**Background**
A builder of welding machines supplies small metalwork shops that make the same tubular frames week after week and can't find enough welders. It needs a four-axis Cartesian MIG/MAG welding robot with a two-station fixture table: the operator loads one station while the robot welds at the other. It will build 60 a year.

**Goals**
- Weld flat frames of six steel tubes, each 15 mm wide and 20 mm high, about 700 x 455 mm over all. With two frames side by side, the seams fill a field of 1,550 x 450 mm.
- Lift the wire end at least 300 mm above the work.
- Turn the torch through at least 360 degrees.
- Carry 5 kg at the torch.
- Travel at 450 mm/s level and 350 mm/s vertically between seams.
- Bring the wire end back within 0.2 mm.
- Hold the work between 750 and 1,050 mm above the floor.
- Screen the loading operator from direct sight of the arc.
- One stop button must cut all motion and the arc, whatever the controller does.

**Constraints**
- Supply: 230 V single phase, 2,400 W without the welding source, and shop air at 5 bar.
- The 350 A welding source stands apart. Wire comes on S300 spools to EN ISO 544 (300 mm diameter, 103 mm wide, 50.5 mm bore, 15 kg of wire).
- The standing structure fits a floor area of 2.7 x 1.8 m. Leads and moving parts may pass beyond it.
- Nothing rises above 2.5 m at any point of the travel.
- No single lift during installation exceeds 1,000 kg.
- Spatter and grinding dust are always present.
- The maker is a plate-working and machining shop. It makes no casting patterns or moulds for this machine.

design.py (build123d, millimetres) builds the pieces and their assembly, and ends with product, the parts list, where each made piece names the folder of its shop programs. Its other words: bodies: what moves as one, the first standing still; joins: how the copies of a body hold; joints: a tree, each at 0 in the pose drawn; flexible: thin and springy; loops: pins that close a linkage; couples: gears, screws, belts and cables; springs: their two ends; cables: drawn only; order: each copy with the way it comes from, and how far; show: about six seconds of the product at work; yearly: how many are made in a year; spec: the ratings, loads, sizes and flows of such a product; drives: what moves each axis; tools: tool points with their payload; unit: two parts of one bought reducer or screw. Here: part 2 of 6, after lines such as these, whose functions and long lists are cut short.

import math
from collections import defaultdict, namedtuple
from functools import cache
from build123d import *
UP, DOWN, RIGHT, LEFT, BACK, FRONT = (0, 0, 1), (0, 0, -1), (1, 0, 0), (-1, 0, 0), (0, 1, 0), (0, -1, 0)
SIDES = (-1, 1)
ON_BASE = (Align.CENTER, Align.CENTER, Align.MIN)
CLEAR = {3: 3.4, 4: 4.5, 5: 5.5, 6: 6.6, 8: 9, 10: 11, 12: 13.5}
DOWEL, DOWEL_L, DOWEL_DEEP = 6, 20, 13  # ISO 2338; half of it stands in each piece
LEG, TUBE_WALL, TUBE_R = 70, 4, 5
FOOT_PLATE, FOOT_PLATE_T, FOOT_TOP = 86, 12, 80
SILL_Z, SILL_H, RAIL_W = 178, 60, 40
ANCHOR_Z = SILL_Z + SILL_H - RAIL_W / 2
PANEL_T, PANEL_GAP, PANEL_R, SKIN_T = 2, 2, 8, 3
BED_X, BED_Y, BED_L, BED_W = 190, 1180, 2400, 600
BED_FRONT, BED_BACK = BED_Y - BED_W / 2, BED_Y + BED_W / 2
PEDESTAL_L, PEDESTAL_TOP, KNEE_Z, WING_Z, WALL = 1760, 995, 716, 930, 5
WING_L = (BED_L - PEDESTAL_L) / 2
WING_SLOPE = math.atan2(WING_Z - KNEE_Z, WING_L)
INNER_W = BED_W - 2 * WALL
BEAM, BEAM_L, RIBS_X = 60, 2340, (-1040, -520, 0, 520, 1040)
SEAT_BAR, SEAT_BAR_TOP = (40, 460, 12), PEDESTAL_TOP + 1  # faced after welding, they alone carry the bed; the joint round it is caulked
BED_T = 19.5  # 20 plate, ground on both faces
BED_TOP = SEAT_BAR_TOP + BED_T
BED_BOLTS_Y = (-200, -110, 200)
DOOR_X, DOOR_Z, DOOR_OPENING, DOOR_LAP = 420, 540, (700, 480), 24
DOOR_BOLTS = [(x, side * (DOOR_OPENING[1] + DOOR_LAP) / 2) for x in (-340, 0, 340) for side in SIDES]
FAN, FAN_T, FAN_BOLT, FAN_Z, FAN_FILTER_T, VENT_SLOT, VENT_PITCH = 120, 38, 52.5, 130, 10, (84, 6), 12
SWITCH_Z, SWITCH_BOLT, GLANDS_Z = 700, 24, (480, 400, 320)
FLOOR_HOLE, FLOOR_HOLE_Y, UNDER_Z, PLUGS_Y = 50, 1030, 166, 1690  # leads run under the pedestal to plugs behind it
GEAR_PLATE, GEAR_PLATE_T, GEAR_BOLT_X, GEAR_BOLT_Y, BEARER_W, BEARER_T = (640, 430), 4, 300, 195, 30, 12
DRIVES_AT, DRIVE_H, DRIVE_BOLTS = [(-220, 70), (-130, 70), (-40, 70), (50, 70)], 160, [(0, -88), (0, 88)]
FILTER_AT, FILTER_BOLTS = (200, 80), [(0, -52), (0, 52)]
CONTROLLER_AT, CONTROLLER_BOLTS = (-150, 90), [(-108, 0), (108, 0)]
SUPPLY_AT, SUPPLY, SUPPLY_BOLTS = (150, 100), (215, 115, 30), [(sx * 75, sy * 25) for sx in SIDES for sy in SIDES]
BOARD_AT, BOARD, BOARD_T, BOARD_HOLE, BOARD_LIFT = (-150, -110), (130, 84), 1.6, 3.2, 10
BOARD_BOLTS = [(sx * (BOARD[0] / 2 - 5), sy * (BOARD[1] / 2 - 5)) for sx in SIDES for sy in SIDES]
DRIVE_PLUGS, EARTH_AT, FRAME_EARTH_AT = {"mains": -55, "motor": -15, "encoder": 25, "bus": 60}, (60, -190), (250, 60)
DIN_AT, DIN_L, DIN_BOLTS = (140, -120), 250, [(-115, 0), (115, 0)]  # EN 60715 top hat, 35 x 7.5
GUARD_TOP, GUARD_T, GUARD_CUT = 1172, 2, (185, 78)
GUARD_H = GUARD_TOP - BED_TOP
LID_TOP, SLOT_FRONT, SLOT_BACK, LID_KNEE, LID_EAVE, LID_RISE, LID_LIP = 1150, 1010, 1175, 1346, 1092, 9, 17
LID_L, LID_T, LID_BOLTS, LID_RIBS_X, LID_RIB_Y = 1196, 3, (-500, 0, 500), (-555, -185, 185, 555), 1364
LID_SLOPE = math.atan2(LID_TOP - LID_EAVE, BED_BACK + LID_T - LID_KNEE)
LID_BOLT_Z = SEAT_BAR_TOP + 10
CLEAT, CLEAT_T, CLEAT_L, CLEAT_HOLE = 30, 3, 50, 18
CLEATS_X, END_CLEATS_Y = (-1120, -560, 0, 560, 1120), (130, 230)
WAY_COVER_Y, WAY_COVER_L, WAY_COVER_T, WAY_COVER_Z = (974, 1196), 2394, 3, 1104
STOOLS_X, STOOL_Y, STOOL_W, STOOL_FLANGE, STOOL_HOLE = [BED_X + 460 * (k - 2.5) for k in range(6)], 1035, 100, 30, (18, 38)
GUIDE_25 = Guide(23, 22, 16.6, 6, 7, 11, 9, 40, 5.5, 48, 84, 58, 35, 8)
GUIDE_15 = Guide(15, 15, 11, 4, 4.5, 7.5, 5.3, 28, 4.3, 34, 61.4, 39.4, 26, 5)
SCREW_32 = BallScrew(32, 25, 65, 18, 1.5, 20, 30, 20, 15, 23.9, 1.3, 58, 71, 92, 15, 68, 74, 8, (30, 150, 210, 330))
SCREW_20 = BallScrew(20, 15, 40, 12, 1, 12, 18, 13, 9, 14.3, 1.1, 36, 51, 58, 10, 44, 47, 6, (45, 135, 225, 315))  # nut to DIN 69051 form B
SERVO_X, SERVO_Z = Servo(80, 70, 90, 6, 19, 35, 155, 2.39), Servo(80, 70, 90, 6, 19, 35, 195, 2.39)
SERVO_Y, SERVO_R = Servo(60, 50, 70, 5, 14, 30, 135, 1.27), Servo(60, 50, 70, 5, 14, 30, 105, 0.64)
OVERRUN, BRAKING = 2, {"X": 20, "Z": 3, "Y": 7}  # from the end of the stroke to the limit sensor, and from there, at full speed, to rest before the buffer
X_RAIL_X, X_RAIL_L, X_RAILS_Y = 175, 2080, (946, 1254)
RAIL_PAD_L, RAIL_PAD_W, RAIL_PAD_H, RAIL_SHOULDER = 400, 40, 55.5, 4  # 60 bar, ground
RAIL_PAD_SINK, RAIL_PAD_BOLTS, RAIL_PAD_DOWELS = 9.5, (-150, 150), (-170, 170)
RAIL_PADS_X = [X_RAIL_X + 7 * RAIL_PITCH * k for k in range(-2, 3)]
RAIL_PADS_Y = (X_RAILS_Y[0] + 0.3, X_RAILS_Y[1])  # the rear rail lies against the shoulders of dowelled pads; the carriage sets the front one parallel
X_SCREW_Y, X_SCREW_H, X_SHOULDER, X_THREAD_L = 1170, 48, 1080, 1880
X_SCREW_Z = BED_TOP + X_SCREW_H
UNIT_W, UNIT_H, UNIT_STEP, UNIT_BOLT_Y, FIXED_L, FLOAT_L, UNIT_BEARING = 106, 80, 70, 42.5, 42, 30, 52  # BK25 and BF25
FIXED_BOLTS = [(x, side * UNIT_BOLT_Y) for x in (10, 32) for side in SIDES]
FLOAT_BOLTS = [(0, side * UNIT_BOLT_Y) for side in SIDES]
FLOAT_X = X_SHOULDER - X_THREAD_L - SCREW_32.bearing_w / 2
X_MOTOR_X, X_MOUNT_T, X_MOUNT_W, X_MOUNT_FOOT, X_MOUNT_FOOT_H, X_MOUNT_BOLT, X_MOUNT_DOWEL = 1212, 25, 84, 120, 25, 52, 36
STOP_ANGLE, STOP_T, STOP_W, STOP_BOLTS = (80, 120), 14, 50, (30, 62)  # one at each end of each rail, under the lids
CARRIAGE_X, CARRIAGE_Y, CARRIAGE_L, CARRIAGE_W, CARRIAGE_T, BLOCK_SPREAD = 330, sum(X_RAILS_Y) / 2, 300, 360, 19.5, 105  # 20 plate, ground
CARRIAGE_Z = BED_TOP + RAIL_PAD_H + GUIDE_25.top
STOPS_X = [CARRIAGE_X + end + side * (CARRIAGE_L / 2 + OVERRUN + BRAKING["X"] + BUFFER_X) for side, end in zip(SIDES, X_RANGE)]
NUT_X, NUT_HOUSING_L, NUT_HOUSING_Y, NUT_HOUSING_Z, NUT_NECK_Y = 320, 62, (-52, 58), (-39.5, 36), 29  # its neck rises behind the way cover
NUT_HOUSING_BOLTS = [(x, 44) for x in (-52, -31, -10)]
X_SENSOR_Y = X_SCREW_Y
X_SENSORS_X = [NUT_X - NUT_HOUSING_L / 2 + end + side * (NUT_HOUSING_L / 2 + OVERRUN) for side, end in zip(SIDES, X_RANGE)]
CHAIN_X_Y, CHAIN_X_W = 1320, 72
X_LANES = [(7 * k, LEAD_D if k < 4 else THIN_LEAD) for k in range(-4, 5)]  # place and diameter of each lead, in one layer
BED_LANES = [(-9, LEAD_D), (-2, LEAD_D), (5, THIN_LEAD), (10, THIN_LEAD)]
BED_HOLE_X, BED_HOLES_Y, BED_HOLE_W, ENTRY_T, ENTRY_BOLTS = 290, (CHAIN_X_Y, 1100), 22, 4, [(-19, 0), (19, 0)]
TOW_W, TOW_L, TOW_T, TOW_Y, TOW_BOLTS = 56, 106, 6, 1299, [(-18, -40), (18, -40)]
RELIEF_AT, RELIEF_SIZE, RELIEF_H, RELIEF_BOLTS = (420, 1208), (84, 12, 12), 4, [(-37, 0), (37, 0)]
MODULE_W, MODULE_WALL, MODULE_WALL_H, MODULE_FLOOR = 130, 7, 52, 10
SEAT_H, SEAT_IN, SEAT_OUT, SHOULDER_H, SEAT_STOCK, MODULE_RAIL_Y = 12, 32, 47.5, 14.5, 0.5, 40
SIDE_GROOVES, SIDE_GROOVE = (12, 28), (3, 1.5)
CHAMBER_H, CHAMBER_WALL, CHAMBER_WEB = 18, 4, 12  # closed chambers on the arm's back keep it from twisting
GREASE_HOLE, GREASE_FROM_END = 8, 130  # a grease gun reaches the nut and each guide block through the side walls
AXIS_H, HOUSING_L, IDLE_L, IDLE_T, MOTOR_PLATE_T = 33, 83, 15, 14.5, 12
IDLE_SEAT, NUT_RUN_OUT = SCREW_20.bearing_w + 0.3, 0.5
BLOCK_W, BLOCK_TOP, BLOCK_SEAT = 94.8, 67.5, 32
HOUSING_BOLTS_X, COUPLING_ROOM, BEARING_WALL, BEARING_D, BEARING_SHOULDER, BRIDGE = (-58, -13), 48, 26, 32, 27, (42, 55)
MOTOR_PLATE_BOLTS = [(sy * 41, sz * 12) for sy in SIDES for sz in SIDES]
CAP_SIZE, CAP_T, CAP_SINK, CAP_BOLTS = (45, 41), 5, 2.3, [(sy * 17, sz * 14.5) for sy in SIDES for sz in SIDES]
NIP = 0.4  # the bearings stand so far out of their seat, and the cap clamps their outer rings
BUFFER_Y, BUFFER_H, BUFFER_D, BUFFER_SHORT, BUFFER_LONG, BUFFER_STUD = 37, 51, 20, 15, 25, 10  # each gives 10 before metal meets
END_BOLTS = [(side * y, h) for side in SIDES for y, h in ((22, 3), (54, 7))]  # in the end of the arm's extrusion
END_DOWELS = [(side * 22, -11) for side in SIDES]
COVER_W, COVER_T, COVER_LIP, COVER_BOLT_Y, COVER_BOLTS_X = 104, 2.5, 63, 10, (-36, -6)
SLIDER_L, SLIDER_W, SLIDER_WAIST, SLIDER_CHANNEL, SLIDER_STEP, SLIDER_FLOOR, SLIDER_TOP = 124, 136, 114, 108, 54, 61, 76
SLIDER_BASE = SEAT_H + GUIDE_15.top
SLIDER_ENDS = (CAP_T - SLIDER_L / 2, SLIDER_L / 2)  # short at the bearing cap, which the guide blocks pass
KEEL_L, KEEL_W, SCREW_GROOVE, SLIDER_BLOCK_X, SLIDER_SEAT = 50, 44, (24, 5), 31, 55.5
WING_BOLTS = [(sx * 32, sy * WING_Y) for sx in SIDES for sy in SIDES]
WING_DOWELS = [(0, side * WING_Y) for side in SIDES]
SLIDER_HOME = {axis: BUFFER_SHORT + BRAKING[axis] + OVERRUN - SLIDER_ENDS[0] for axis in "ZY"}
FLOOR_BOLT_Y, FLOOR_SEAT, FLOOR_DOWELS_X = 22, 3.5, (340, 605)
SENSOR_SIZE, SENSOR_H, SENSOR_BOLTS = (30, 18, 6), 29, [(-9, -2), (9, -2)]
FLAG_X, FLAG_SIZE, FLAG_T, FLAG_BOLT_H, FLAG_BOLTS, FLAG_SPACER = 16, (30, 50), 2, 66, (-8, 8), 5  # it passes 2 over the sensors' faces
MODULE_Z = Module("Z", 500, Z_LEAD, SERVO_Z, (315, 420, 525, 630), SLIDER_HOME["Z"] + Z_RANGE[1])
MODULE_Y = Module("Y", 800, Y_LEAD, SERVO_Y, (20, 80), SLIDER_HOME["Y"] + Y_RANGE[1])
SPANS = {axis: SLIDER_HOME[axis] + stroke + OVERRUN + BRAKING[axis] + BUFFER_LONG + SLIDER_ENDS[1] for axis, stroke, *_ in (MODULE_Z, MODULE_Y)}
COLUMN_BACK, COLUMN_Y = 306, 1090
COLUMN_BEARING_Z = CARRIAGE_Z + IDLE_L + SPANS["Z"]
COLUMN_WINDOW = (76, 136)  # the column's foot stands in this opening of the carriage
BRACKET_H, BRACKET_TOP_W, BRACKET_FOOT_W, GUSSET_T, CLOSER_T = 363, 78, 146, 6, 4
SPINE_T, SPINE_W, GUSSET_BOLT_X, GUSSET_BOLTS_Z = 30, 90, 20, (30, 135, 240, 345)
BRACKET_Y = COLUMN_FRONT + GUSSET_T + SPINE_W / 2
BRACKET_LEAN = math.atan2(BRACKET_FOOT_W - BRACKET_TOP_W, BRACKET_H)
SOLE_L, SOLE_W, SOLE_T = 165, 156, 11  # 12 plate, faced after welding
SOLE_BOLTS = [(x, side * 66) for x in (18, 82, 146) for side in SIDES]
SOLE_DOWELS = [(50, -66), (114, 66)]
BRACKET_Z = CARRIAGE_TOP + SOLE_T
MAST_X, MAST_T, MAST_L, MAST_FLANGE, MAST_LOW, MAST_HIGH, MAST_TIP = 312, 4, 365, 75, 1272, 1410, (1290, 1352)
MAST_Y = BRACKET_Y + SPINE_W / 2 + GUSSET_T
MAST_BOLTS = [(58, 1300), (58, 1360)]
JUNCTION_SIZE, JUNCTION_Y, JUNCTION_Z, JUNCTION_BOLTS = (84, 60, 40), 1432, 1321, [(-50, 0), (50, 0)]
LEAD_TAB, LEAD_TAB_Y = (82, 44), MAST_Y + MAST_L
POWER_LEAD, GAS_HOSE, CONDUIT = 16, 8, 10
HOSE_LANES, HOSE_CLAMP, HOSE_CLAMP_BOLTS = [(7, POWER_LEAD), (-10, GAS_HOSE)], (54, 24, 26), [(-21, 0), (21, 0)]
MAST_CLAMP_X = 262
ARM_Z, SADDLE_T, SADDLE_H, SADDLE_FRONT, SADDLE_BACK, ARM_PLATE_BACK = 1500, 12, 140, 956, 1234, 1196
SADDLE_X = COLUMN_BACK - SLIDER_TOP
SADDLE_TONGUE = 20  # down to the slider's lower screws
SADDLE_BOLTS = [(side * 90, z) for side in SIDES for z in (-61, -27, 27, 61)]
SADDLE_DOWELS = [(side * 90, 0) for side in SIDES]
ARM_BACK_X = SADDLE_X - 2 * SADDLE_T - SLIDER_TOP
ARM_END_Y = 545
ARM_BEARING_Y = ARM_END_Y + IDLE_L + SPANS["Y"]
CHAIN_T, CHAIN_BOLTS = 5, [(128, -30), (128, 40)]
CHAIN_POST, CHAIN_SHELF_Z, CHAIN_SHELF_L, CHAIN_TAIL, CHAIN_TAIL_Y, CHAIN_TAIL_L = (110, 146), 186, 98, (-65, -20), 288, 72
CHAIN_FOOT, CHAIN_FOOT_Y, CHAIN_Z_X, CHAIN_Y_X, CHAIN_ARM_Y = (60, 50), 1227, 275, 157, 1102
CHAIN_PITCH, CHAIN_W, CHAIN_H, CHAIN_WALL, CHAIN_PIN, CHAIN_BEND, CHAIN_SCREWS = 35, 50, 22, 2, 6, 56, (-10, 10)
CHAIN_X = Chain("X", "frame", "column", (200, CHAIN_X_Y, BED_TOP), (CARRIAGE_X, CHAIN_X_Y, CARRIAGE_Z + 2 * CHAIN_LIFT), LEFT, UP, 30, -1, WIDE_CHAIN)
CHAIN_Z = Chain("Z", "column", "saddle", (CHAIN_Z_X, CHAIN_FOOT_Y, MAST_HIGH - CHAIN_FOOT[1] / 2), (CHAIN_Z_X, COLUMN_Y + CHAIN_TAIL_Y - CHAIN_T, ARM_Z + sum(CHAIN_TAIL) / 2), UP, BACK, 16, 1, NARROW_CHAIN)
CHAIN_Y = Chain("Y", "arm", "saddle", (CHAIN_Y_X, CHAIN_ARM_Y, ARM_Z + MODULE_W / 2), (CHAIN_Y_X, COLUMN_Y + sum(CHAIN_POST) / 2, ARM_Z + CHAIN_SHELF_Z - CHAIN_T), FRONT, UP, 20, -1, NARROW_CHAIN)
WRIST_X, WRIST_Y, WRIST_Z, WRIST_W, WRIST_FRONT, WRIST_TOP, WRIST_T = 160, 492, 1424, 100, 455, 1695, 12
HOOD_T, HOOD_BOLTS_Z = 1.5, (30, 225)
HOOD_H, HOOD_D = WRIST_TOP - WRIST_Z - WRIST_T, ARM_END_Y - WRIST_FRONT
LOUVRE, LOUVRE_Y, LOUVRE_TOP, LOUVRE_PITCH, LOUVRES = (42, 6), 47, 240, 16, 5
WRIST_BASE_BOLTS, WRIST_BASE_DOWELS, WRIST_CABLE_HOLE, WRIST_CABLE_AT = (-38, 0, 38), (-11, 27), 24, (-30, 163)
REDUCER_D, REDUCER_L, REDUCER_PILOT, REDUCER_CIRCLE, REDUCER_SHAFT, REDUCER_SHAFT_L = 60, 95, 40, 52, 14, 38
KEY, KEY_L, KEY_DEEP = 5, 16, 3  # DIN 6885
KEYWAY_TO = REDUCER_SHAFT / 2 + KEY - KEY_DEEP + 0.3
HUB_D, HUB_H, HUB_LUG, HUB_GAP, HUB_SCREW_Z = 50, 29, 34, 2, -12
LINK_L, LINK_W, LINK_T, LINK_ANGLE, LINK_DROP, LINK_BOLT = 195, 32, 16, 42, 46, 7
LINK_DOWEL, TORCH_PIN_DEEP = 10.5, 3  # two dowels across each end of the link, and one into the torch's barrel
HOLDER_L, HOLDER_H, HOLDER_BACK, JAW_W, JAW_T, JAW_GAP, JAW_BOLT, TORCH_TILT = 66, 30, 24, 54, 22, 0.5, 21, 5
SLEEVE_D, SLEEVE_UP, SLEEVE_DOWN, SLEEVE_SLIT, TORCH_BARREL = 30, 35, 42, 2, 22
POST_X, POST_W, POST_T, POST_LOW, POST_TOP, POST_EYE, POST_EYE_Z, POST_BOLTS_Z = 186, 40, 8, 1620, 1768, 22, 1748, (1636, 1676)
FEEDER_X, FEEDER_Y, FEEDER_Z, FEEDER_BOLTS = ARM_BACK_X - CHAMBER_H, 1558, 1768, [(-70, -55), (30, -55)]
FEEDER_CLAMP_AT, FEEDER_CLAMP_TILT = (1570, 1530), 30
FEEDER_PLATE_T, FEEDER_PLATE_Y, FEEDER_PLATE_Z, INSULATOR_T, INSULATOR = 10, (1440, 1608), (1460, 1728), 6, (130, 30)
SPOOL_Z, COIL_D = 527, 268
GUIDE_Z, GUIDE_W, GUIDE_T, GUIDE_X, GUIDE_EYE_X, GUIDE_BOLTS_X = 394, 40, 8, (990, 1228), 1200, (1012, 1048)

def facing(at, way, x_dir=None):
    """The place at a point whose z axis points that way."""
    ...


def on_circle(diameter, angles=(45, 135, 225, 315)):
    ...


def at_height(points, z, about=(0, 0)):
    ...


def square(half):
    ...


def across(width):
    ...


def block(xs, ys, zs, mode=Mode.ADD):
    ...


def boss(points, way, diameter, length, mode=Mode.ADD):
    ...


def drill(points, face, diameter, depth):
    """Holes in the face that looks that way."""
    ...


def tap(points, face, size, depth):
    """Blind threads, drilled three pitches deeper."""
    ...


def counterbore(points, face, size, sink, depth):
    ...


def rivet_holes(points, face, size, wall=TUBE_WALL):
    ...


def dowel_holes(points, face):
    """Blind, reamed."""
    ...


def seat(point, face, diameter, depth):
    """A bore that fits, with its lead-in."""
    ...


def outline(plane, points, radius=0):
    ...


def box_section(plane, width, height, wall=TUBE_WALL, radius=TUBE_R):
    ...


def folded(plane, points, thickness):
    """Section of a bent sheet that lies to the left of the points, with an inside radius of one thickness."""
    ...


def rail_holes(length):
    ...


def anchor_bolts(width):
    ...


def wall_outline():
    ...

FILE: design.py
def make_rear_wall():
    with BuildPart() as wall:
        extrude(wall_outline(), WALL, dir=FRONT)
        with BuildSketch(Plane.XZ):
            with Locations(*[(side * DOOR_X, DOOR_Z) for side in SIDES]):
                RectangleRounded(*DOOR_OPENING, 15)
        extrude(amount=WALL, mode=Mode.SUBTRACT)
        drill([(side * DOOR_X + x, 0, DOOR_Z + z) for side in SIDES for x, z in DOOR_BOLTS], BACK, 5, WALL)
        drill([(0, 0, SWITCH_Z)], BACK, 12, WALL)
        drill([(x, 0, SWITCH_Z + z) for x, z in square(SWITCH_BOLT)], BACK, CLEAR[4], WALL)
        drill([(0, 0, z) for z in GLANDS_Z], BACK, 20, WALL)  # M20 x 1.5 for cable glands
        drill([(x - BED_X, 0, GUIDE_Z) for x in GUIDE_BOLTS_X], BACK, 4, WALL)
    return wall.part


def make_left_end_wall():
    with BuildPart() as wall:
        block((-WALL, 0), across(INNER_W), (SILL_Z, PEDESTAL_TOP - BEAM))
        rivet_holes([(0, y, ANCHOR_Z) for y in anchor_bolts(BED_W)], RIGHT, 8, WALL)
    return wall.part


def make_right_end_wall():
    with BuildPart() as wall:
        add(make_left_end_wall())
        drill([(0, 0, SPOOL_Z)], RIGHT, CLEAR[12], WALL)
    return wall.part


def make_pedestal_floor():
    with BuildPart() as floor:
        Box(PEDESTAL_L - 2 * WALL, INNER_W, WALL, align=ON_BASE)
        drill([(-BED_X, FLOOR_HOLE_Y - BED_Y, WALL)], UP, FLOOR_HOLE, WALL)  # the table's leads come in here
        drill([(*FRAME_EARTH_AT, WALL)], UP, 4, WALL)
    return floor.part


def make_wing_belly():
    with BuildPart() as belly:
        block((WALL * math.tan(WING_SLOPE), WING_L / math.cos(WING_SLOPE)), across(INNER_W), (0, WALL))
    return belly.part


def make_wing_end():
    with BuildPart() as end:
        block((-WALL, 0), across(INNER_W), (WING_Z + WALL * math.cos(WING_SLOPE) - PEDESTAL_TOP, 0))
    return end.part


def make_pedestal_leg():
    with BuildPart() as leg:
        extrude(box_section(Plane.XY, LEG, LEG), SILL_Z - FOOT_TOP)
    return leg.part


def make_pedestal_post():
    with BuildPart() as post:
        extrude(box_section(Plane.XY, BEAM, BEAM), PEDESTAL_TOP - BEAM - SILL_Z - WALL)
    return post.part


def make_bed_beam():
    with BuildPart() as beam:
        extrude(box_section(Plane.YZ, BEAM, BEAM), BEAM_L / 2, both=True)
    return beam.part


def make_bed_rib():
    with BuildPart() as rib:
        extrude(box_section(Plane.XZ, BEAM, BEAM), INNER_W / 2 - BEAM, both=True)
        drill([(0, y, BEAM / 2) for y in BED_BOLTS_Y], UP, CLEAR[10], TUBE_WALL)  # room for the tap
    return rib.part


def make_seat_bar():
    with BuildPart() as bar:
        Box(*SEAT_BAR, align=(Align.CENTER, Align.CENTER, Align.MAX))
        drill([(0, y, 0) for y in BED_BOLTS_Y], UP, 8, SEAT_BAR[2])
    return bar.part


def bed_bolts(z):
    return [(x, y, z) for x in RIBS_X for y in BED_BOLTS_Y]


def cleat_places():
    """On the bed plate: each cleat's heel lies against the cover, and its y axis points inward."""
    front = [Location((x, GUARD_T - BED_W / 2, 0)) for x in CLEATS_X]
    return front + [Location((side * (BED_L / 2 - GUARD_T), y, 0), (0, 0, side * 90)) for side in SIDES for y in END_CLEATS_Y]


def bed_dowels():
    """Under the rear rail's pads and the motor mount, and against the sides of the two bearing units."""
    pads = [(x + dowel, RAIL_PADS_Y[1]) for x in RAIL_PADS_X for dowel in RAIL_PAD_DOWELS]
    mount = [(X_MOTOR_X - X_MOUNT_T / 2, X_SCREW_Y + side * X_MOUNT_DOWEL) for side in SIDES]
    return pads + mount + [(x, X_SCREW_Y + (UNIT_W + DOWEL) / 2) for x in (FLOAT_X, X_SHOULDER + DOWEL, X_SHOULDER + FIXED_L - DOWEL)]


def stool_bolts(flange):
    """On the foot (-1) or the top (1) of each stool."""
    return [(x + flange * STOOL_HOLE[0], STOOL_Y + side * STOOL_HOLE[1]) for x in STOOLS_X for side in SIDES]


def bed_hole_length(lanes):
    return 2 * lanes[-1][0] + BED_HOLE_W


def make_bed_plate():
    def holes(points, x=0, y=0):
        return at_height(points, 0, (x - BED_X, y - BED_Y))

    with BuildPart() as plate:
        with BuildSketch():
            Rectangle(BED_L, BED_W)
            for y, lanes in zip(BED_HOLES_Y, (X_LANES, BED_LANES)):  # cable ways
                with Locations((BED_HOLE_X - BED_X, y - BED_Y)):
                    SlotOverall(bed_hole_length(lanes), BED_HOLE_W, rotation=90, mode=Mode.SUBTRACT)
        extrude(amount=-BED_T)
        drill(bed_bolts(0), UP, CLEAR[8], BED_T)
        drill(holes(bed_dowels()), UP, DOWEL, BED_T)
        drill(holes([(x + bolt, y) for y in RAIL_PADS_Y for x in RAIL_PADS_X for bolt in RAIL_PAD_BOLTS]), UP, 8, BED_T)
        drill(holes(FIXED_BOLTS, X_SHOULDER, X_SCREW_Y) + holes(FLOAT_BOLTS, FLOAT_X, X_SCREW_Y), UP, 10, BED_T)
        drill(holes([(-X_MOUNT_T / 2, side * X_MOUNT_BOLT) for side in SIDES], X_MOTOR_X, X_SCREW_Y), UP, 8, BED_T)
        drill(holes([(x + side * bolt, y) for side, x in zip(SIDES, STOPS_X) for y in X_RAILS_Y for bolt in STOP_BOLTS]), UP, 8, BED_T)
        tap(holes([(x - v, X_SENSOR_Y + u) for x in X_SENSORS_X for u, v in SENSOR_BOLTS]), UP, 3, 7)
        tap(holes([(0, y) for y in CHAIN_SCREWS], *CHAIN_X.foot[:2]), UP, 4, 8)
        tap([p for y in BED_HOLES_Y for p in holes(ENTRY_BOLTS, BED_HOLE_X, y)], UP, 4, 8)
        drill(holes(stool_bolts(-1)) + [(place * Location((0, CLEAT_HOLE, 0))).position for place in cleat_places()], UP, 6, BED_T)
        tap([(side * (LID_L + 1) / 2 + x, BED_W / 2, LID_BOLT_Z - BED_TOP) for side in SIDES for x in LID_BOLTS], BACK, 6, 12)
    return plate.part


def make_rear_door():
    with BuildPart() as door:
        with BuildSketch():
            RectangleRounded(DOOR_OPENING[0] + 2 * DOOR_LAP, DOOR_OPENING[1] + 2 * DOOR_LAP, PANEL_R)
            with Locations((0, FAN_Z)):
                with GridLocations(0, VENT_PITCH, 1, 8):
                    SlotOverall(*VENT_SLOT, mode=Mode.SUBTRACT)
        extrude(amount=PANEL_T)
        drill(at_height(DOOR_BOLTS, PANEL_T), UP, CLEAR[5], PANEL_T)
        drill(at_height(square(FAN_BOLT), PANEL_T, (0, FAN_Z)), UP, CLEAR[4], PANEL_T)
    return door.part


def make_plate_bearer():
    with BuildPart() as bearer:
        Box(BEARER_W, GEAR_PLATE[1], BEARER_T, align=ON_BASE)
        drill([(0, side * GEAR_BOLT_Y, BEARER_T) for side in SIDES], UP, 6, BEARER_T)
    return bearer.part


def gear_bolts():
    return [(sx * GEAR_BOLT_X, sy * GEAR_BOLT_Y, 0) for sx in SIDES for sy in SIDES]


def gear_plate(*patterns):
    with BuildPart() as plate:
        with BuildSketch():
            RectangleRounded(*GEAR_PLATE, 5)
        extrude(amount=-GEAR_PLATE_T)
        drill(gear_bolts(), UP, CLEAR[6], GEAR_PLATE_T)
        for at, bolts, diameter in ((DIN_AT, DIN_BOLTS, 4), *patterns):
            drill(at_height(bolts, 0, at), UP, diameter, GEAR_PLATE_T)
    return plate.part


def make_drive_plate():
    return gear_plate((FILTER_AT, FILTER_BOLTS, 4), (EARTH_AT, [(0, 0)], 4), *[(at, DRIVE_BOLTS, 4) for at in DRIVES_AT])


def make_control_plate():
    return gear_plate((CONTROLLER_AT, CONTROLLER_BOLTS, 4), (SUPPLY_AT, SUPPLY_BOLTS, CLEAR[4]), (BOARD_AT, BOARD_BOLTS, 3))


# ---------------------------------------------------------------- bed cover


def make_cover_front():
    with BuildPart() as front:
        block(across(BED_L), (0, GUARD_T), (0, GUARD_H))
    return front.part


def make_cover_end():
    corners = [(GUARD_T, 0), (BED_W, 0), (BED_W, GUARD_H - GUARD_CUT[1]), (BED_W - GUARD_CUT[0], GUARD_H), (GUARD_T, GUARD_H)]
    with BuildPart() as end:
        extrude(outline(Plane.YZ, corners), GUARD_T / 2, both=True)
    return end.part


def make_front_lid():
    with BuildPart() as lid:
        block(across(BED_L - 2 * GUARD_T), (GUARD_T, SLOT_FRONT - BED_FRONT), (-GUARD_T, 0))
        drill([(x, GUARD_T + CLEAT_HOLE, 0) for x in CLEATS_X], UP, 20, GUARD_T)  # a driver reaches the cleats through these
    return lid.part


def make_cover_cleat():
    with BuildPart() as cleat:
        block(across(CLEAT_L), (0, CLEAT), (0, CLEAT_T))
        block(across(CLEAT_L), (0, CLEAT_T), (0, CLEAT))
        drill([(0, CLEAT_HOLE, CLEAT_T)], UP, CLEAR[6], CLEAT_T)
    return cleat.part


def make_rear_lid():
    top, slot = LID_TOP - LID_BOLT_Z, SLOT_BACK - BED_BACK
    fold = [(LID_T, -10), (LID_T, LID_EAVE - LID_BOLT_Z), (LID_KNEE - BED_BACK, top), (slot, top + LID_RISE), (slot, top + LID_RISE - LID_LIP)]
    with BuildPart() as lid:
        extrude(folded(Plane.YZ, fold, LID_T), LID_L / 2, both=True)
        drill([(x, LID_T, 0) for x in LID_BOLTS], BACK, CLEAR[6], LID_T)
    return lid.part


def make_lid_rib():  # welded into the lid, it stands on the bed behind the chain
    def under(y):
        return y, LID_EAVE - BED_TOP + (LID_T - y) * math.tan(LID_SLOPE) - LID_T / math.cos(LID_SLOPE)

    toe, snipe = LID_RIB_Y - BED_BACK, 6
    with BuildPart() as rib:
        extrude(outline(Plane.YZ, [(toe, 0), (0, 0), (0, under(0)[1] - snipe), under(-snipe), under(toe)]), LID_T / 2, both=True)
    return rib.part


def make_way_cover():
    with BuildPart() as cover:
        block(across(WAY_COVER_L), [y - STOOL_Y for y in WAY_COVER_Y], (0, WAY_COVER_T))
        drill(at_height(stool_bolts(1), WAY_COVER_T, (-BED_X, -STOOL_Y)), UP, CLEAR[4], WAY_COVER_T)
    return cover.part


def make_way_cover_stool():
    t, top, (x, y) = WAY_COVER_T, WAY_COVER_Z - BED_TOP, STOOL_HOLE
    with BuildPart() as stool:
        extrude(folded(Plane.XZ, [(-STOOL_FLANGE, 0), (t / 2, 0), (t / 2, top - t), (STOOL_FLANGE, top - t)], t), STOOL_W / 2, both=True)
        drill([(-x, side * y, 0) for side in SIDES], DOWN, CLEAR[6], t)
        drill([(x, side * y, top) for side in SIDES], UP, 4, t)
    return stool.part


# ---------------------------------------------------------------- X axis


def make_rail_pad():
    with BuildPart() as pad:
        Box(RAIL_PAD_L, RAIL_PAD_W, RAIL_PAD_H, align=ON_BASE)
        block(across(RAIL_PAD_L), (GUIDE_25.width / 2, RAIL_PAD_W / 2), (RAIL_PAD_H, RAIL_PAD_H + RAIL_SHOULDER))
        tap([(x, 0, RAIL_PAD_H) for x in rail_holes(RAIL_PAD_L)], UP, GUIDE_25.screw, 14)
        counterbore([(x, 0, RAIL_PAD_H) for x in RAIL_PAD_BOLTS], UP, 8, RAIL_PAD_SINK, RAIL_PAD_H)
        dowel_holes([(x, 0, 0) for x in RAIL_PAD_DOWELS], DOWN)
    return pad.part


def x_mount_blank(stock=0):
    """stock: what the mill takes off the foot."""
    with BuildPart() as blank:
        block((-X_MOUNT_T, 0), across(X_MOUNT_W), (-X_SCREW_H, SERVO_X.frame / 2))
        block((-X_MOUNT_T, 0), across(X_MOUNT_FOOT), (-X_SCREW_H - stock, X_MOUNT_FOOT_H - X_SCREW_H))
        fillet([e for e in blank.edges().filter_by(Axis.X).group_by(Axis.Z)[1] if abs(e.center().Y) < X_MOUNT_W / 2 + 1], 3)
        drill([(0, 0, 0)], RIGHT, SERVO_X.pilot, X_MOUNT_T)
    return blank.part


def x_mount_dowels():
    return [(-X_MOUNT_T / 2, side * X_MOUNT_DOWEL, -X_SCREW_H) for side in SIDES]


def make_x_motor_mount():
    with BuildPart() as mount:
        add(x_mount_blank())
        seat((0, 0, 0), RIGHT, SERVO_X.pilot, X_MOUNT_T)
        tap([(0, y, z) for y, z in on_circle(SERVO_X.circle)], RIGHT, SERVO_X.bolt, 14)
        drill([(-X_MOUNT_T / 2, side * X_MOUNT_BOLT, -X_SCREW_H) for side in SIDES], DOWN, CLEAR[8], X_MOUNT_FOOT_H)
        dowel_holes(x_mount_dowels(), DOWN)
    return mount.part


def make_end_stop():
    with BuildPart() as stop:
        block((0, STOP_ANGLE[0]), across(STOP_W), (0, STOP_T))
        block((0, STOP_T), across(STOP_W), (0, STOP_ANGLE[1]))
        drill([(x, 0, STOP_T) for x in STOP_BOLTS], UP, CLEAR[8], STOP_T)
        drill([(0, 0, CARRIAGE_Z + CARRIAGE_T / 2 - BED_TOP)], LEFT, 8, STOP_T)
    return stop.part


def make_nut_housing():
    top = CARRIAGE_Z - X_SCREW_Z
    with BuildPart() as housing:
        block((-NUT_HOUSING_L, 0), NUT_HOUSING_Y, NUT_HOUSING_Z)
        block((-NUT_HOUSING_L, 0), (NUT_NECK_Y, NUT_HOUSING_Y[1]), (NUT_HOUSING_Z[1], top))
        seat((0, 0, 0), RIGHT, SCREW_32.nut, NUT_HOUSING_L)
        tap([(0, y, z) for y, z in on_circle(SCREW_32.circle, SCREW_32.angles)], RIGHT, SCREW_32.bolt, 18)
        tap(at_height(NUT_HOUSING_BOLTS, top), UP, 10, 19)
    return housing.part


def x_blocks():
    return [(CARRIAGE_X + side * BLOCK_SPREAD, y) for y in X_RAILS_Y for side in SIDES]


def make_carriage_plate():
    def holes(x, y, points):
        return at_height(points, CARRIAGE_T, (x - CARRIAGE_X, y - CARRIAGE_Y))

    with BuildPart() as plate:
        with BuildSketch():
            RectangleRounded(CARRIAGE_L, CARRIAGE_W, 5)
            with Locations((COLUMN_BACK - (BLOCK_TOP + COVER_T) / 2 - CARRIAGE_X, COLUMN_Y - CARRIAGE_Y)):
                RectangleRounded(*COLUMN_WINDOW, 4, mode=Mode.SUBTRACT)
        extrude(amount=CARRIAGE_T)
        counterbore([p for x, y in x_blocks() for p in holes(x, y, square(GUIDE_25.bolts / 2))], UP, 6, 6.5, CARRIAGE_T)
        counterbore(holes(NUT_X, X_SCREW_Y, NUT_HOUSING_BOLTS), UP, 10, 10.5, CARRIAGE_T)
        drill(holes(COLUMN_BACK, BRACKET_Y, SOLE_BOLTS), UP, 8, CARRIAGE_T)
        drill(holes(COLUMN_BACK, BRACKET_Y, SOLE_DOWELS), UP, DOWEL, CARRIAGE_T)
        counterbore(holes(CARRIAGE_X, TOW_Y, TOW_BOLTS), UP, 6, 6.5, CARRIAGE_T)
        tap(holes(*RELIEF_AT, RELIEF_BOLTS), UP, 4, 10)
    return plate.part


def make_chain_tow_plate():
    with BuildPart() as plate:
        with BuildSketch():
            RectangleRounded(TOW_W, TOW_L, 4)
        extrude(amount=TOW_T)
        drill(at_height(TOW_BOLTS, 0), DOWN, 6, TOW_T)
        drill([(0, CHAIN_X_Y - TOW_Y + y, 0) for y in CHAIN_SCREWS], DOWN, 4, TOW_T)
    return plate.part


# ---------------------------------------------------------------- column bracket


def make_bracket_sole():
    with BuildPart() as sole:
        block((0, SOLE_L), across(SOLE_W), (-SOLE_T, 0))
        drill(at_height(SOLE_BOLTS, 0), UP, CLEAR[8], SOLE_T)
        drill(at_height(SOLE_DOWELS, 0), UP, DOWEL, SOLE_T)
        drill([(SOLE_L / 2, 0, 0)], UP, 40, SOLE_T)  # vents the closed box
    return sole.part


def floor_bolts(module, z):
    return [(x, side * FLOOR_BOLT_Y, z) for x in module.floor_bolts for side in SIDES]


def spine_dowels():
    return [(0, COLUMN_Y - BRACKET_Y, COLUMN_BEARING_Z - BRACKET_Z - x) for x in FLOOR_DOWELS_X]


def make_bracket_spine():
    with BuildPart() as spine:
        block((0, SPINE_T), across(SPINE_W), (0, BRACKET_H))
        tap([(0, COLUMN_Y - BRACKET_Y + y, COLUMN_BEARING_Z - BRACKET_Z - x) for x, y, _ in floor_bolts(MODULE_Z, 0)], LEFT, 6, 15)
        dowel_holes(spine_dowels(), LEFT)
        for side in SIDES:
            tap([(GUSSET_BOLT_X, side * SPINE_W / 2, z) for z in GUSSET_BOLTS_Z], (0, side, 0), 6, 9)
    return spine.part


def gusset(heights):
    with BuildPart() as plate:
        extrude(outline(Plane.XZ, [(0, 0), (BRACKET_FOOT_W, 0), (BRACKET_TOP_W, BRACKET_H), (0, BRACKET_H)]), GUSSET_T, dir=BACK)
        drill([(GUSSET_BOLT_X, 0, z) for z in heights], FRONT, CLEAR[6], GUSSET_T)
    return plate.part


def make_front_gusset():
    return gusset(GUSSET_BOLTS_Z)


def make_rear_gusset():
    with BuildPart() as plate:
        add(gusset(GUSSET_BOLTS_Z[::3]))
        drill([(MAST_X - COLUMN_BACK + x, 0, z - BRACKET_Z) for x, z in MAST_BOLTS], FRONT, 6, GUSSET_T)
    return plate.part


def make_bracket_back():
    with BuildPart() as back:
        block((-CLOSER_T, 0), across(SPINE_W), (CLOSER_T * math.tan(BRACKET_LEAN), (BRACKET_H - CLOSER_T) / math.cos(BRACKET_LEAN)))
    return back.part


def make_bracket_cap():
    with BuildPart() as cap:
        block((SPINE_T, BRACKET_TOP_W), across(SPINE_W), (-CLOSER_T, 0))
    return cap.part


def make_cable_mast():
    side_view = [(0, MAST_LOW), (MAST_L - 115, MAST_LOW), (MAST_L, MAST_TIP[0]), (MAST_L, MAST_TIP[1]), (MAST_L - 100, MAST_TIP[1]), (MAST_L - 210, MAST_HIGH), (0, MAST_HIGH)]
    with BuildPart() as mast:
        extrude(folded(Plane.XY, [(0, MAST_L), (0, 0), (MAST_FLANGE, 0)], MAST_T), MAST_HIGH - MAST_LOW)
        extrude(outline(Plane.YZ, [(y, z - MAST_LOW) for y, z in side_view]), MAST_FLANGE, mode=Mode.INTERSECT)
        drill([(x, 0, z - MAST_LOW) for x, z in MAST_BOLTS], FRONT, CLEAR[6], MAST_T)
        drill([(0, JUNCTION_Y - MAST_Y + y, JUNCTION_Z - MAST_LOW + z) for y, z in JUNCTION_BOLTS], LEFT, 4, MAST_T)
    return mast.part


def make_chain_foot():
    with BuildPart() as foot:
        block((-CHAIN_FOOT[0], 0), (-MAST_T, 0), across(CHAIN_FOOT[1]))
        drill([(CHAIN_Z_X - MAST_X + x, 0, 0) for x in CHAIN_SCREWS], BACK, 4, MAST_T)
    return foot.part


def make_lead_tab():  # carries the welding leads behind the bed
    with BuildPart() as tab:
        block((-LEAD_TAB[0], 0), (-MAST_T, 0), across(LEAD_TAB[1]))
        drill([(MAST_CLAMP_X - MAST_X + x, 0, 0) for x, _ in HOSE_CLAMP_BOLTS], BACK, 5, MAST_T)
    return tab.part


# ---------------------------------------------------------------- linear modules


def module_section(stock=0, back=0):
    """The extruded body, with so much more on its back. The rail seats come out of the die with stock for milling."""
    out, wall = MODULE_W / 2, MODULE_W / 2 - MODULE_WALL
    wide, deep = SIDE_GROOVE
    grooves = [p for h in SIDE_GROOVES for p in ((out, h - wide / 2), (out - deep, h), (out, h + wide / 2))]
    half = [(out - 1, -back), (out, 1 - back), *grooves, (out, MODULE_WALL_H - 1), (out - 1, MODULE_WALL_H), (wall, MODULE_WALL_H), (wall, SHOULDER_H),
            (SEAT_OUT - stock, SHOULDER_H), (SEAT_OUT - stock, SEAT_H + stock), (SEAT_IN, SEAT_H + stock), (SEAT_IN, MODULE_FLOOR)]
    return half + [(-y, z) for y, z in half[::-1]]


def chamber_sections():
    inner, outer, wall, floor = FLOOR_BOLT_Y - CHAMBER_WEB / 2, FLOOR_BOLT_Y + CHAMBER_WEB / 2, MODULE_W / 2 - CHAMBER_WALL, CHAMBER_WALL - CHAMBER_H
    return [[(a, floor), (b, floor), (b, 0), (a, 0)] for a, b in ((-wall, -outer), (-inner, inner), (outer, wall))]


def cover_section():
    out, top = COVER_W / 2, BLOCK_TOP + COVER_T
    half = [(out - 2 * COVER_T + 1, BLOCK_TOP), (out - COVER_T, BLOCK_TOP - 1.5), (out - COVER_T, COVER_LIP), (out, COVER_LIP), (out, top - 3), (out - 3, top)]
    return half + [(-y, z) for y, z in half[::-1]]

def span(module):
    """From the fixed bearing to the floating one."""
    return SPANS[module.axis]


def module_rail_bolts(module, z):
    return [(span(module) / 2 + x, side * MODULE_RAIL_Y, z) for side in SIDES for x in rail_holes(span(module) - 10)]


def block_bolts(xs, z):
    return [(x, side * MODULE_RAIL_Y, z) for x in xs for side in SIDES]


def cover_bolts(xs, z):
    return [(x, side * COVER_BOLT_Y, z) for x in xs for side in SIDES]


def sensor_places(module):
    """The flag's edge reaches a sensor's middle just past each end of the stroke."""
    beyond = FLAG_SIZE[0] / 2 + OVERRUN
    return [facing((SLIDER_HOME[module.axis] + FLAG_X + x, MODULE_W / 2, SENSOR_H), BACK, LEFT) for x in (-beyond, module.stroke + beyond)]


def module_body(module, back=0, chambers=()):
    start, length = Plane.YZ.offset(-HOUSING_L), HOUSING_L + span(module) + IDLE_L
    with BuildPart() as body:
        extrude(outline(start, module_section(back=back)), length)
        for chamber in chambers:
            extrude(outline(start, chamber), length, mode=Mode.SUBTRACT)
        tap(module_rail_bolts(module, SEAT_H), UP, GUIDE_15.screw, 7.5)
        drill(block_bolts((*HOUSING_BOLTS_X, span(module) + IDLE_L / 2), SEAT_H), UP, 6, SEAT_H)
        counterbore(floor_bolts(module, MODULE_FLOOR), UP, 6, MODULE_FLOOR - FLOOR_SEAT, MODULE_FLOOR + back)
        drill([(place * Location(p)).position for place in sensor_places(module) for p in at_height(SENSOR_BOLTS, 0)], BACK, 3, MODULE_WALL)
        for side in SIDES:
            drill([(span(module) - GREASE_FROM_END, side * MODULE_W / 2, AXIS_H + 1)], (0, side, 0), GREASE_HOLE, MODULE_WALL)
    return body.part


def floor_dowels():
    return [(x, 0, 0) for x in FLOOR_DOWELS_X]


def arm_end(points):
    return [(span(MODULE_Y) + IDLE_L, y, z) for y, z in points]


def make_z_module_body():
    with BuildPart() as body:
        add(module_body(MODULE_Z))
        drill(floor_dowels(), DOWN, DOWEL, MODULE_FLOOR)
    return body.part


def make_y_module_body():
    with BuildPart() as body:
        add(module_body(MODULE_Y, CHAMBER_H, chamber_sections()))
        tap(arm_end(END_BOLTS), RIGHT, 6, 17)
        dowel_holes(arm_end(END_DOWELS), RIGHT)
        drill([(ARM_BEARING_Y - CHAIN_ARM_Y, -MODULE_W / 2, CHAIN_Y_X - ARM_BACK_X + z) for z in CHAIN_SCREWS], FRONT, 4, MODULE_WALL)
    return body.part


def module_cover(module):
    with BuildPart() as cover:
        extrude(outline(Plane.YZ.offset(-HOUSING_L), cover_section()), HOUSING_L + span(module) + IDLE_L)
        drill(cover_bolts((*COVER_BOLTS_X, span(module) + IDLE_L / 2), BLOCK_TOP + COVER_T), UP, CLEAR[4], COVER_T)
    return cover.part


def make_z_module_cover():
    return module_cover(MODULE_Z)


def make_y_module_cover():
    return module_cover(MODULE_Y)


def buffer_holes(x):
    return [(x, side * BUFFER_Y, BUFFER_H) for side in SIDES]


def make_bearing_housing():
    with BuildPart() as housing:
        block((-HOUSING_L, -NIP), across(BLOCK_W), (SEAT_H, BLOCK_TOP))
        for wall, top in ((BEARING_WALL, BRIDGE[1]), (BRIDGE[0], BLOCK_TOP)):  # room for lock nut and coupling, under a bridge for the cover's screws
            with BuildSketch(Plane.XY.offset(SEAT_H)):
                with Locations((-HOUSING_L, 0)):
                    RectangleRounded(2 * (HOUSING_L - wall), COUPLING_ROOM, 9)
            extrude(amount=top - SEAT_H, mode=Mode.SUBTRACT)
        drill([(0, 0, AXIS_H)], RIGHT, BEARING_SHOULDER, BEARING_WALL)
        seat((-NIP, 0, AXIS_H), RIGHT, BEARING_D, 2 * SCREW_20.bearing_w - NIP)  # two 7002 bearings
        counterbore(block_bolts(HOUSING_BOLTS_X, BLOCK_TOP), UP, 6, BLOCK_TOP - BLOCK_SEAT, BLOCK_TOP)
        tap([(-NIP, y, AXIS_H + z) for y, z in CAP_BOLTS], RIGHT, 4, 10)
        tap([(-HOUSING_L, y, AXIS_H + z) for y, z in MOTOR_PLATE_BOLTS], LEFT, 5, 12)
        tap(cover_bolts(COVER_BOLTS_X, BLOCK_TOP), UP, 4, 9)
    return housing.part


def make_idle_block():
    with BuildPart() as idle:
        block((0, IDLE_T), across(BLOCK_W), (SEAT_H, BLOCK_TOP))
        drill([(0, 0, AXIS_H)], LEFT, BEARING_SHOULDER, IDLE_T)
        seat((0, 0, AXIS_H), LEFT, BEARING_D, IDLE_SEAT)  # the 6002 bearing floats here
        counterbore(block_bolts([IDLE_L / 2], BLOCK_TOP), UP, 6, BLOCK_TOP - BLOCK_SEAT, BLOCK_TOP)
        tap(cover_bolts([IDLE_L / 2], BLOCK_TOP), UP, 4, 9)
    return idle.part


def make_bearing_cap():
    with BuildPart() as cap:
        with BuildSketch():
            RectangleRounded(*CAP_SIZE, 3)
            Circle(BEARING_SHOULDER / 2, mode=Mode.SUBTRACT)
        extrude(amount=CAP_T)
        counterbore(at_height(CAP_BOLTS, CAP_T), UP, 4, CAP_SINK, CAP_T)
    return cap.part


def motor_plate(servo, heights):
    with BuildPart() as plate:
        block(across(MODULE_W), heights, (0, MOTOR_PLATE_T))
        seat((0, 0, MOTOR_PLATE_T), UP, servo.pilot, MOTOR_PLATE_T)
        drill(at_height(on_circle(servo.circle), MOTOR_PLATE_T), UP, servo.bolt, MOTOR_PLATE_T)
        counterbore(at_height(MOTOR_PLATE_BOLTS, MOTOR_PLATE_T), UP, 5, 6, MOTOR_PLATE_T)
    return plate.part


def make_z_motor_plate():
    return motor_plate(SERVO_Z, across(SERVO_Z.frame))


def make_y_motor_plate():
    return motor_plate(SERVO_Y, (-AXIS_H, BLOCK_TOP + COVER_T - AXIS_H))


def slider_bolts(z):
    return [p for sx in SIDES for sy in SIDES for p in at_height(square(GUIDE_15.bolts / 2), z, (sx * SLIDER_BLOCK_X, sy * MODULE_RAIL_Y))]


def make_slider():
    end = SLIDER_L / 2
    with BuildPart() as slider:
        block(SLIDER_ENDS, across(SLIDER_WAIST), (SLIDER_BASE, SLIDER_STEP))
        block(SLIDER_ENDS, across(SLIDER_W), (SLIDER_STEP, SLIDER_TOP))
        block(SLIDER_ENDS, across(SLIDER_CHANNEL), (SLIDER_FLOOR, SLIDER_TOP), Mode.SUBTRACT)  # the cover runs through here
        with BuildSketch(Plane.XY.offset(SLIDER_BASE)):  # room for the screw
            with Locations((-end, 0)):
                RectangleRounded(2 * (SLIDER_L - KEEL_L), SCREW_GROOVE[0], 5)
        extrude(amount=SCREW_GROOVE[1], mode=Mode.SUBTRACT)
        block((end - KEEL_L, end), across(KEEL_W), (AXIS_H - SCREW_20.flats / 2, SLIDER_STEP))
        seat((end, 0, AXIS_H), RIGHT, SCREW_20.nut, KEEL_L + NUT_RUN_OUT)
        tap([(end, y, AXIS_H + z) for y, z in on_circle(SCREW_20.circle)], RIGHT, SCREW_20.bolt, 13)
        counterbore(slider_bolts(SLIDER_TOP), UP, 4, SLIDER_TOP - SLIDER_SEAT, SLIDER_TOP - SLIDER_BASE)
        tap(at_height(WING_BOLTS, SLIDER_TOP), UP, 6, 13)
        dowel_holes(at_height(WING_DOWELS, SLIDER_TOP), UP)
        for x, face in zip(SLIDER_ENDS, (LEFT, RIGHT)):
            tap(buffer_holes(x), face, 6, BUFFER_STUD + 2)
        tap([(FLAG_X + x, SLIDER_W / 2, FLAG_BOLT_H) for x in FLAG_BOLTS], BACK, 3, 7)
    return slider.part


def make_sensor_flag():
    with BuildPart() as flag:
        with BuildSketch():
            with Locations((0, 6 - FLAG_SIZE[1] / 2)):
                RectangleRounded(*FLAG_SIZE, 2)
            with Locations(*[(x, 0) for x in FLAG_BOLTS]):
                Circle(CLEAR[3] / 2, mode=Mode.SUBTRACT)
        extrude(amount=FLAG_T)
    return flag.part


# ---------------------------------------------------------------- saddle: its origin is on the column's middle, level with the arm


def on_z_slider(points, x):
    return [(x, y, COLUMN_BEARING_Z - MODULE_Z.slider - ARM_Z + along) for along, y in points]


def on_y_slider(points, x):
    return [(x, ARM_BEARING_Y - MODULE_Y.slider - COLUMN_Y + along, z) for along, z in points]


def make_saddle_plate():
    with BuildPart() as plate:
        block((-SADDLE_T, 0), (SADDLE_FRONT - COLUMN_Y, SADDLE_BACK - COLUMN_Y), across(SADDLE_H))
        block((-SADDLE_T, 0), across(SLIDER_W + 4), (-SADDLE_H / 2 - SADDLE_TONGUE, 0))
        fillet(plate.edges().filter_by(Axis.X), 4)
        counterbore(on_z_slider(WING_BOLTS, -SADDLE_T), LEFT, 6, 6.5, SADDLE_T)
        counterbore([(0, y, z) for y, z in SADDLE_BOLTS], RIGHT, 6, 6.5, SADDLE_T)
        drill([(0, y, z) for y, z in SADDLE_DOWELS] + on_z_slider(WING_DOWELS, 0), RIGHT, DOWEL, SADDLE_T)
        drill([(0, y, z) for y, z in CHAIN_BOLTS], RIGHT, 5, SADDLE_T)
    return plate.part


def make_arm_plate():
    with BuildPart() as plate:
        block((-SADDLE_T, 0), (SADDLE_FRONT - COLUMN_Y, ARM_PLATE_BACK - COLUMN_Y), across(SADDLE_H))
        fillet(plate.edges().filter_by(Axis.X), 4)
        counterbore(on_y_slider(WING_BOLTS, 0), RIGHT, 6, 6.5, SADDLE_T)
        drill([(0, y, z) for y, z in SADDLE_BOLTS], RIGHT, 6, SADDLE_T)
        drill([(0, y, z) for y, z in SADDLE_DOWELS] + on_y_slider(WING_DOWELS, 0), RIGHT, DOWEL, SADDLE_T)
    return plate.part


def make_chain_bracket():
    post = [(CHAIN_T, CHAIN_TAIL[0]), (CHAIN_T, CHAIN_SHELF_Z), (CHAIN_T - CHAIN_SHELF_L, CHAIN_SHELF_Z)]
    tail = [(CHAIN_TAIL_L, CHAIN_TAIL_Y), (0, CHAIN_TAIL_Y), (0, CHAIN_POST[0])]
    with BuildPart() as bracket:
        extrude(folded(Plane.XZ.offset(-CHAIN_POST[1]), post, CHAIN_T), CHAIN_POST[1] - CHAIN_POST[0])
        extrude(folded(Plane.XY.offset(CHAIN_TAIL[0]), tail, CHAIN_T), CHAIN_TAIL[1] - CHAIN_TAIL[0])
        drill([(0, y, z) for y, z in CHAIN_BOLTS], LEFT, CLEAR[5], CHAIN_T)
        for chain, face in ((CHAIN_Y, DOWN), (CHAIN_Z, FRONT)):
            drill([Vector(chain.head) - Vector(SADDLE_X + x, COLUMN_Y, ARM_Z) for x in CHAIN_SCREWS], face, 4, CHAIN_T)
    return bracket.part


# ---------------------------------------------------------------- wrist


def on_wrist_base(xs, z):
    return [(x, ARM_END_Y - WRIST_T / 2 - WRIST_Y, z) for x in xs]


def on_wrist_back(points, y):
    return [(ARM_BACK_X + h - WRIST_X, y, ARM_Z + z - WRIST_Z - WRIST_T) for z, h in points]


def wrist_back_blank(stock=0):
    """stock: what the mill takes off the lower edge."""
    with BuildPart() as blank:
        block(across(WRIST_W - 2 * HOOD_T), (-WRIST_T, 0), (-stock, HOOD_H - 2 * HOOD_T))
        drill([(WRIST_CABLE_AT[0], 0, WRIST_CABLE_AT[1])], BACK, WRIST_CABLE_HOLE, WRIST_T)
    return blank.part


def make_wrist_back_plate():
    width = WRIST_W - 2 * HOOD_T
    with BuildPart() as plate:
        add(wrist_back_blank())
        counterbore(on_wrist_back(END_BOLTS, -WRIST_T), FRONT, 6, 6.5, WRIST_T)
        drill(on_wrist_back(END_DOWELS, 0), BACK, DOWEL, WRIST_T)
        drill([(POST_X - WRIST_X, 0, z - WRIST_Z - WRIST_T) for z in POST_BOLTS_Z], BACK, 6, WRIST_T)
        tap([(x, -WRIST_T / 2, 0) for x in WRIST_BASE_BOLTS], DOWN, 5, 16)
        dowel_holes([(x, -WRIST_T / 2, 0) for x in WRIST_BASE_DOWELS], DOWN)
        for side in SIDES:
            tap([(side * width / 2, -WRIST_T / 2, z) for z in HOOD_BOLTS_Z], (side, 0, 0), 4, 10)
    return plate.part


def make_wrist_base_plate():
    with BuildPart() as plate:
        block(across(WRIST_W), (WRIST_FRONT - WRIST_Y, ARM_END_Y - WRIST_Y), (0, WRIST_T))
        fillet(plate.edges().filter_by(Axis.Z), 3)
        seat((0, 0, WRIST_T), UP, REDUCER_PILOT, WRIST_T)
        counterbore(at_height(on_circle(REDUCER_CIRCLE), 0), DOWN, 5, 5.5, WRIST_T)
        counterbore(on_wrist_base(WRIST_BASE_BOLTS, 0), DOWN, 5, 5.5, WRIST_T)
        drill(on_wrist_base(WRIST_BASE_DOWELS, 0), DOWN, DOWEL, WRIST_T)
    return plate.part


def make_wrist_hood():
    half, fold = WRIST_W / 2, 2 * HOOD_T
    with BuildPart() as hood:
        extrude(folded(Plane.XY, [(-half, HOOD_D), (-half, 0), (half, 0), (half, HOOD_D)], HOOD_T), HOOD_H - fold - 0.5)
        extrude(folded(Plane.YZ, [(HOOD_D, HOOD_H), (0, HOOD_H), (0, 0)], HOOD_T), half - fold - 0.5, both=True)
        with BuildSketch(Plane.YZ):
            with Locations(*[(LOUVRE_Y, LOUVRE_TOP - k * LOUVRE_PITCH) for k in range(LOUVRES)]):
                SlotOverall(*LOUVRE)
            with Locations(*[(HOOD_D - WRIST_T / 2, z) for z in HOOD_BOLTS_Z]):
                Circle(CLEAR[4] / 2)
        extrude(amount=half, both=True, mode=Mode.SUBTRACT)
    return hood.part


def link_bolts(turn):
    """The two screws at one end of the crank link, in x and z, on a piece that is turned by so much."""
    return on_circle(2 * LINK_BOLT, (turn - LINK_ANGLE, turn - LINK_ANGLE + 180))


def link_dowels(turn):
    return on_circle(2 * LINK_DOWEL, (turn - LINK_ANGLE - 90, turn - LINK_ANGLE + 90))


def make_crank_hub():
    with BuildPart() as hub:
        boss([(0, 0, 0)], DOWN, HUB_D, HUB_H + HUB_LUG)
        chamfer(hub.edges().sort_by(Axis.Z)[-1], 1)
        seat((0, 0, 0), UP, REDUCER_SHAFT, HUB_H + HUB_LUG)
        block(across(HUB_D), (-HUB_D, LINK_T / 2), (-HUB_H - HUB_LUG, -HUB_H), Mode.SUBTRACT)
        block((0, KEYWAY_TO), across(KEY), (-HUB_H, 0), Mode.SUBTRACT)
        drill([(HUB_D / 2, 0, HUB_SCREW_Z)], RIGHT, 6, HUB_D / 2)
        drill([(0, HUB_D / 2, HUB_SCREW_Z)], BACK, 6, HUB_D / 2)
        drill([(x, LINK_T / 2, z - LINK_DROP) for x, z in link_bolts(0)], FRONT, 6, HUB_D / 2)
        drill([(x, LINK_T / 2, z - LINK_DROP) for x, z in link_dowels(0)], FRONT, DOWEL, HUB_D / 2)
    return hub.part


def crank_bolts(y):
    return [(end + side * LINK_BOLT, y, 0) for end in (0, LINK_L) for side in SIDES]


def crank_dowels():
    return [(end, LINK_T / 2, side * LINK_DOWEL) for end in (0, LINK_L) for side in SIDES]


def make_crank_link():
    with BuildPart() as link:
        with BuildSketch(Plane.XZ):
            with Locations((LINK_L / 2, 0)):
                SlotCenterToCenter(LINK_L, LINK_W)
        extrude(amount=LINK_T / 2, both=True)
        counterbore(crank_bolts(-LINK_T / 2), FRONT, 6, 7, LINK_T)
        dowel_holes(crank_dowels(), BACK)
    return link.part


def make_torch_holder():
    with BuildPart() as holder:
        block((-HOLDER_L - LINK_W / 2, JAW_W / 2), (LINK_T / 2, HOLDER_BACK), across(HOLDER_H))
        block(across(JAW_W), (JAW_GAP, HOLDER_BACK), across(HOLDER_H))
        fillet(holder.edges().filter_by(Axis.Z).sort_by_distance((-JAW_W / 2, LINK_T / 2, 0))[0], 7)
        Hole(SLEEVE_D / 2)
        drill([(x - HOLDER_L, HOLDER_BACK, z) for x, z in link_bolts(TORCH_TILT)], BACK, 6, HOLDER_BACK)
        drill([(x - HOLDER_L, HOLDER_BACK, z) for x, z in link_dowels(TORCH_TILT)] + [(0, HOLDER_BACK, 0)], BACK, DOWEL, HOLDER_BACK)
        drill([(side * JAW_BOLT, HOLDER_BACK, 0) for side in SIDES], BACK, 5, HOLDER_BACK)
    return holder.part


def make_torch_jaw():
    with BuildPart() as jaw:
        block(across(JAW_W), (-JAW_T, -JAW_GAP), across(HOLDER_H))
        Hole(SLEEVE_D / 2)
        counterbore([(side * JAW_BOLT, -JAW_T, 0) for side in SIDES], FRONT, 5, 8, JAW_T)
    return jaw.part


def make_torch_sleeve():
    with BuildPart() as sleeve:
        boss([(0, 0, -SLEEVE_DOWN)], UP, SLEEVE_D, SLEEVE_DOWN + SLEEVE_UP)
        chamfer(sleeve.edges().sort_by(Axis.Z)[-1], 1)
        Hole(TORCH_BARREL / 2)
        block((0, SLEEVE_D), across(SLEEVE_SLIT), (-SLEEVE_DOWN, SLEEVE_UP), Mode.SUBTRACT)
        drill([(0, SLEEVE_D / 2, 0)], BACK, CLEAR[DOWEL], SLEEVE_D / 2)
    return sleeve.part


def make_cable_post():
    with BuildPart() as post:
        with BuildSketch(Plane.XZ):
            RectangleRounded(POST_W, POST_TOP - POST_LOW, 4, align=(Align.CENTER, Align.MIN))
            with Locations((0, POST_EYE_Z - POST_LOW)):
                Circle(POST_EYE / 2, mode=Mode.SUBTRACT)
                Rectangle(POWER_LEAD + 1, POST_W, align=(Align.CENTER, Align.MIN), mode=Mode.SUBTRACT)  # the torch cable is laid in from above
        extrude(amount=-POST_T)
        drill([(0, 0, z - POST_LOW) for z in POST_BOLTS_Z], FRONT, CLEAR[6], POST_T)
    return post.part


# ---------------------------------------------------------------- wire supply


def feeder_clamp_bolts():
    bolts = on_circle(2 * HOSE_CLAMP_BOLTS[1][0], (90 - FEEDER_CLAMP_TILT, 270 - FEEDER_CLAMP_TILT))
    return [(0, FEEDER_CLAMP_AT[0] - FEEDER_Y + y, FEEDER_CLAMP_AT[1] - FEEDER_Z + z) for y, z in bolts]


def make_feeder_plate():
    with BuildPart() as plate:
        block((-FEEDER_PLATE_T, 0), [y - FEEDER_Y for y in FEEDER_PLATE_Y], [z - FEEDER_Z for z in FEEDER_PLATE_Z])
        fillet(plate.edges().filter_by(Axis.X), 8)
        drill([(0, ARM_BEARING_Y - x - FEEDER_Y, ARM_Z + y - FEEDER_Z) for x, y, _ in floor_bolts(MODULE_Y, 0)], RIGHT, 6, FEEDER_PLATE_T)
        drill([(0, y, z) for y, z in FEEDER_BOLTS], RIGHT, 6, FEEDER_PLATE_T)
        drill(feeder_clamp_bolts(), RIGHT, 5, FEEDER_PLATE_T)
    return plate.part


def make_feeder_insulator():
    (front, z), (rear, _) = FEEDER_BOLTS
    with BuildPart() as insulator:
        with BuildSketch():
            with Locations(((front + rear) / 2, z)):
                RectangleRounded(*INSULATOR, 4)
            with Locations(*FEEDER_BOLTS):
                Circle(CLEAR[6] / 2, mode=Mode.SUBTRACT)
        extrude(amount=-INSULATOR_T)
    return insulator.part
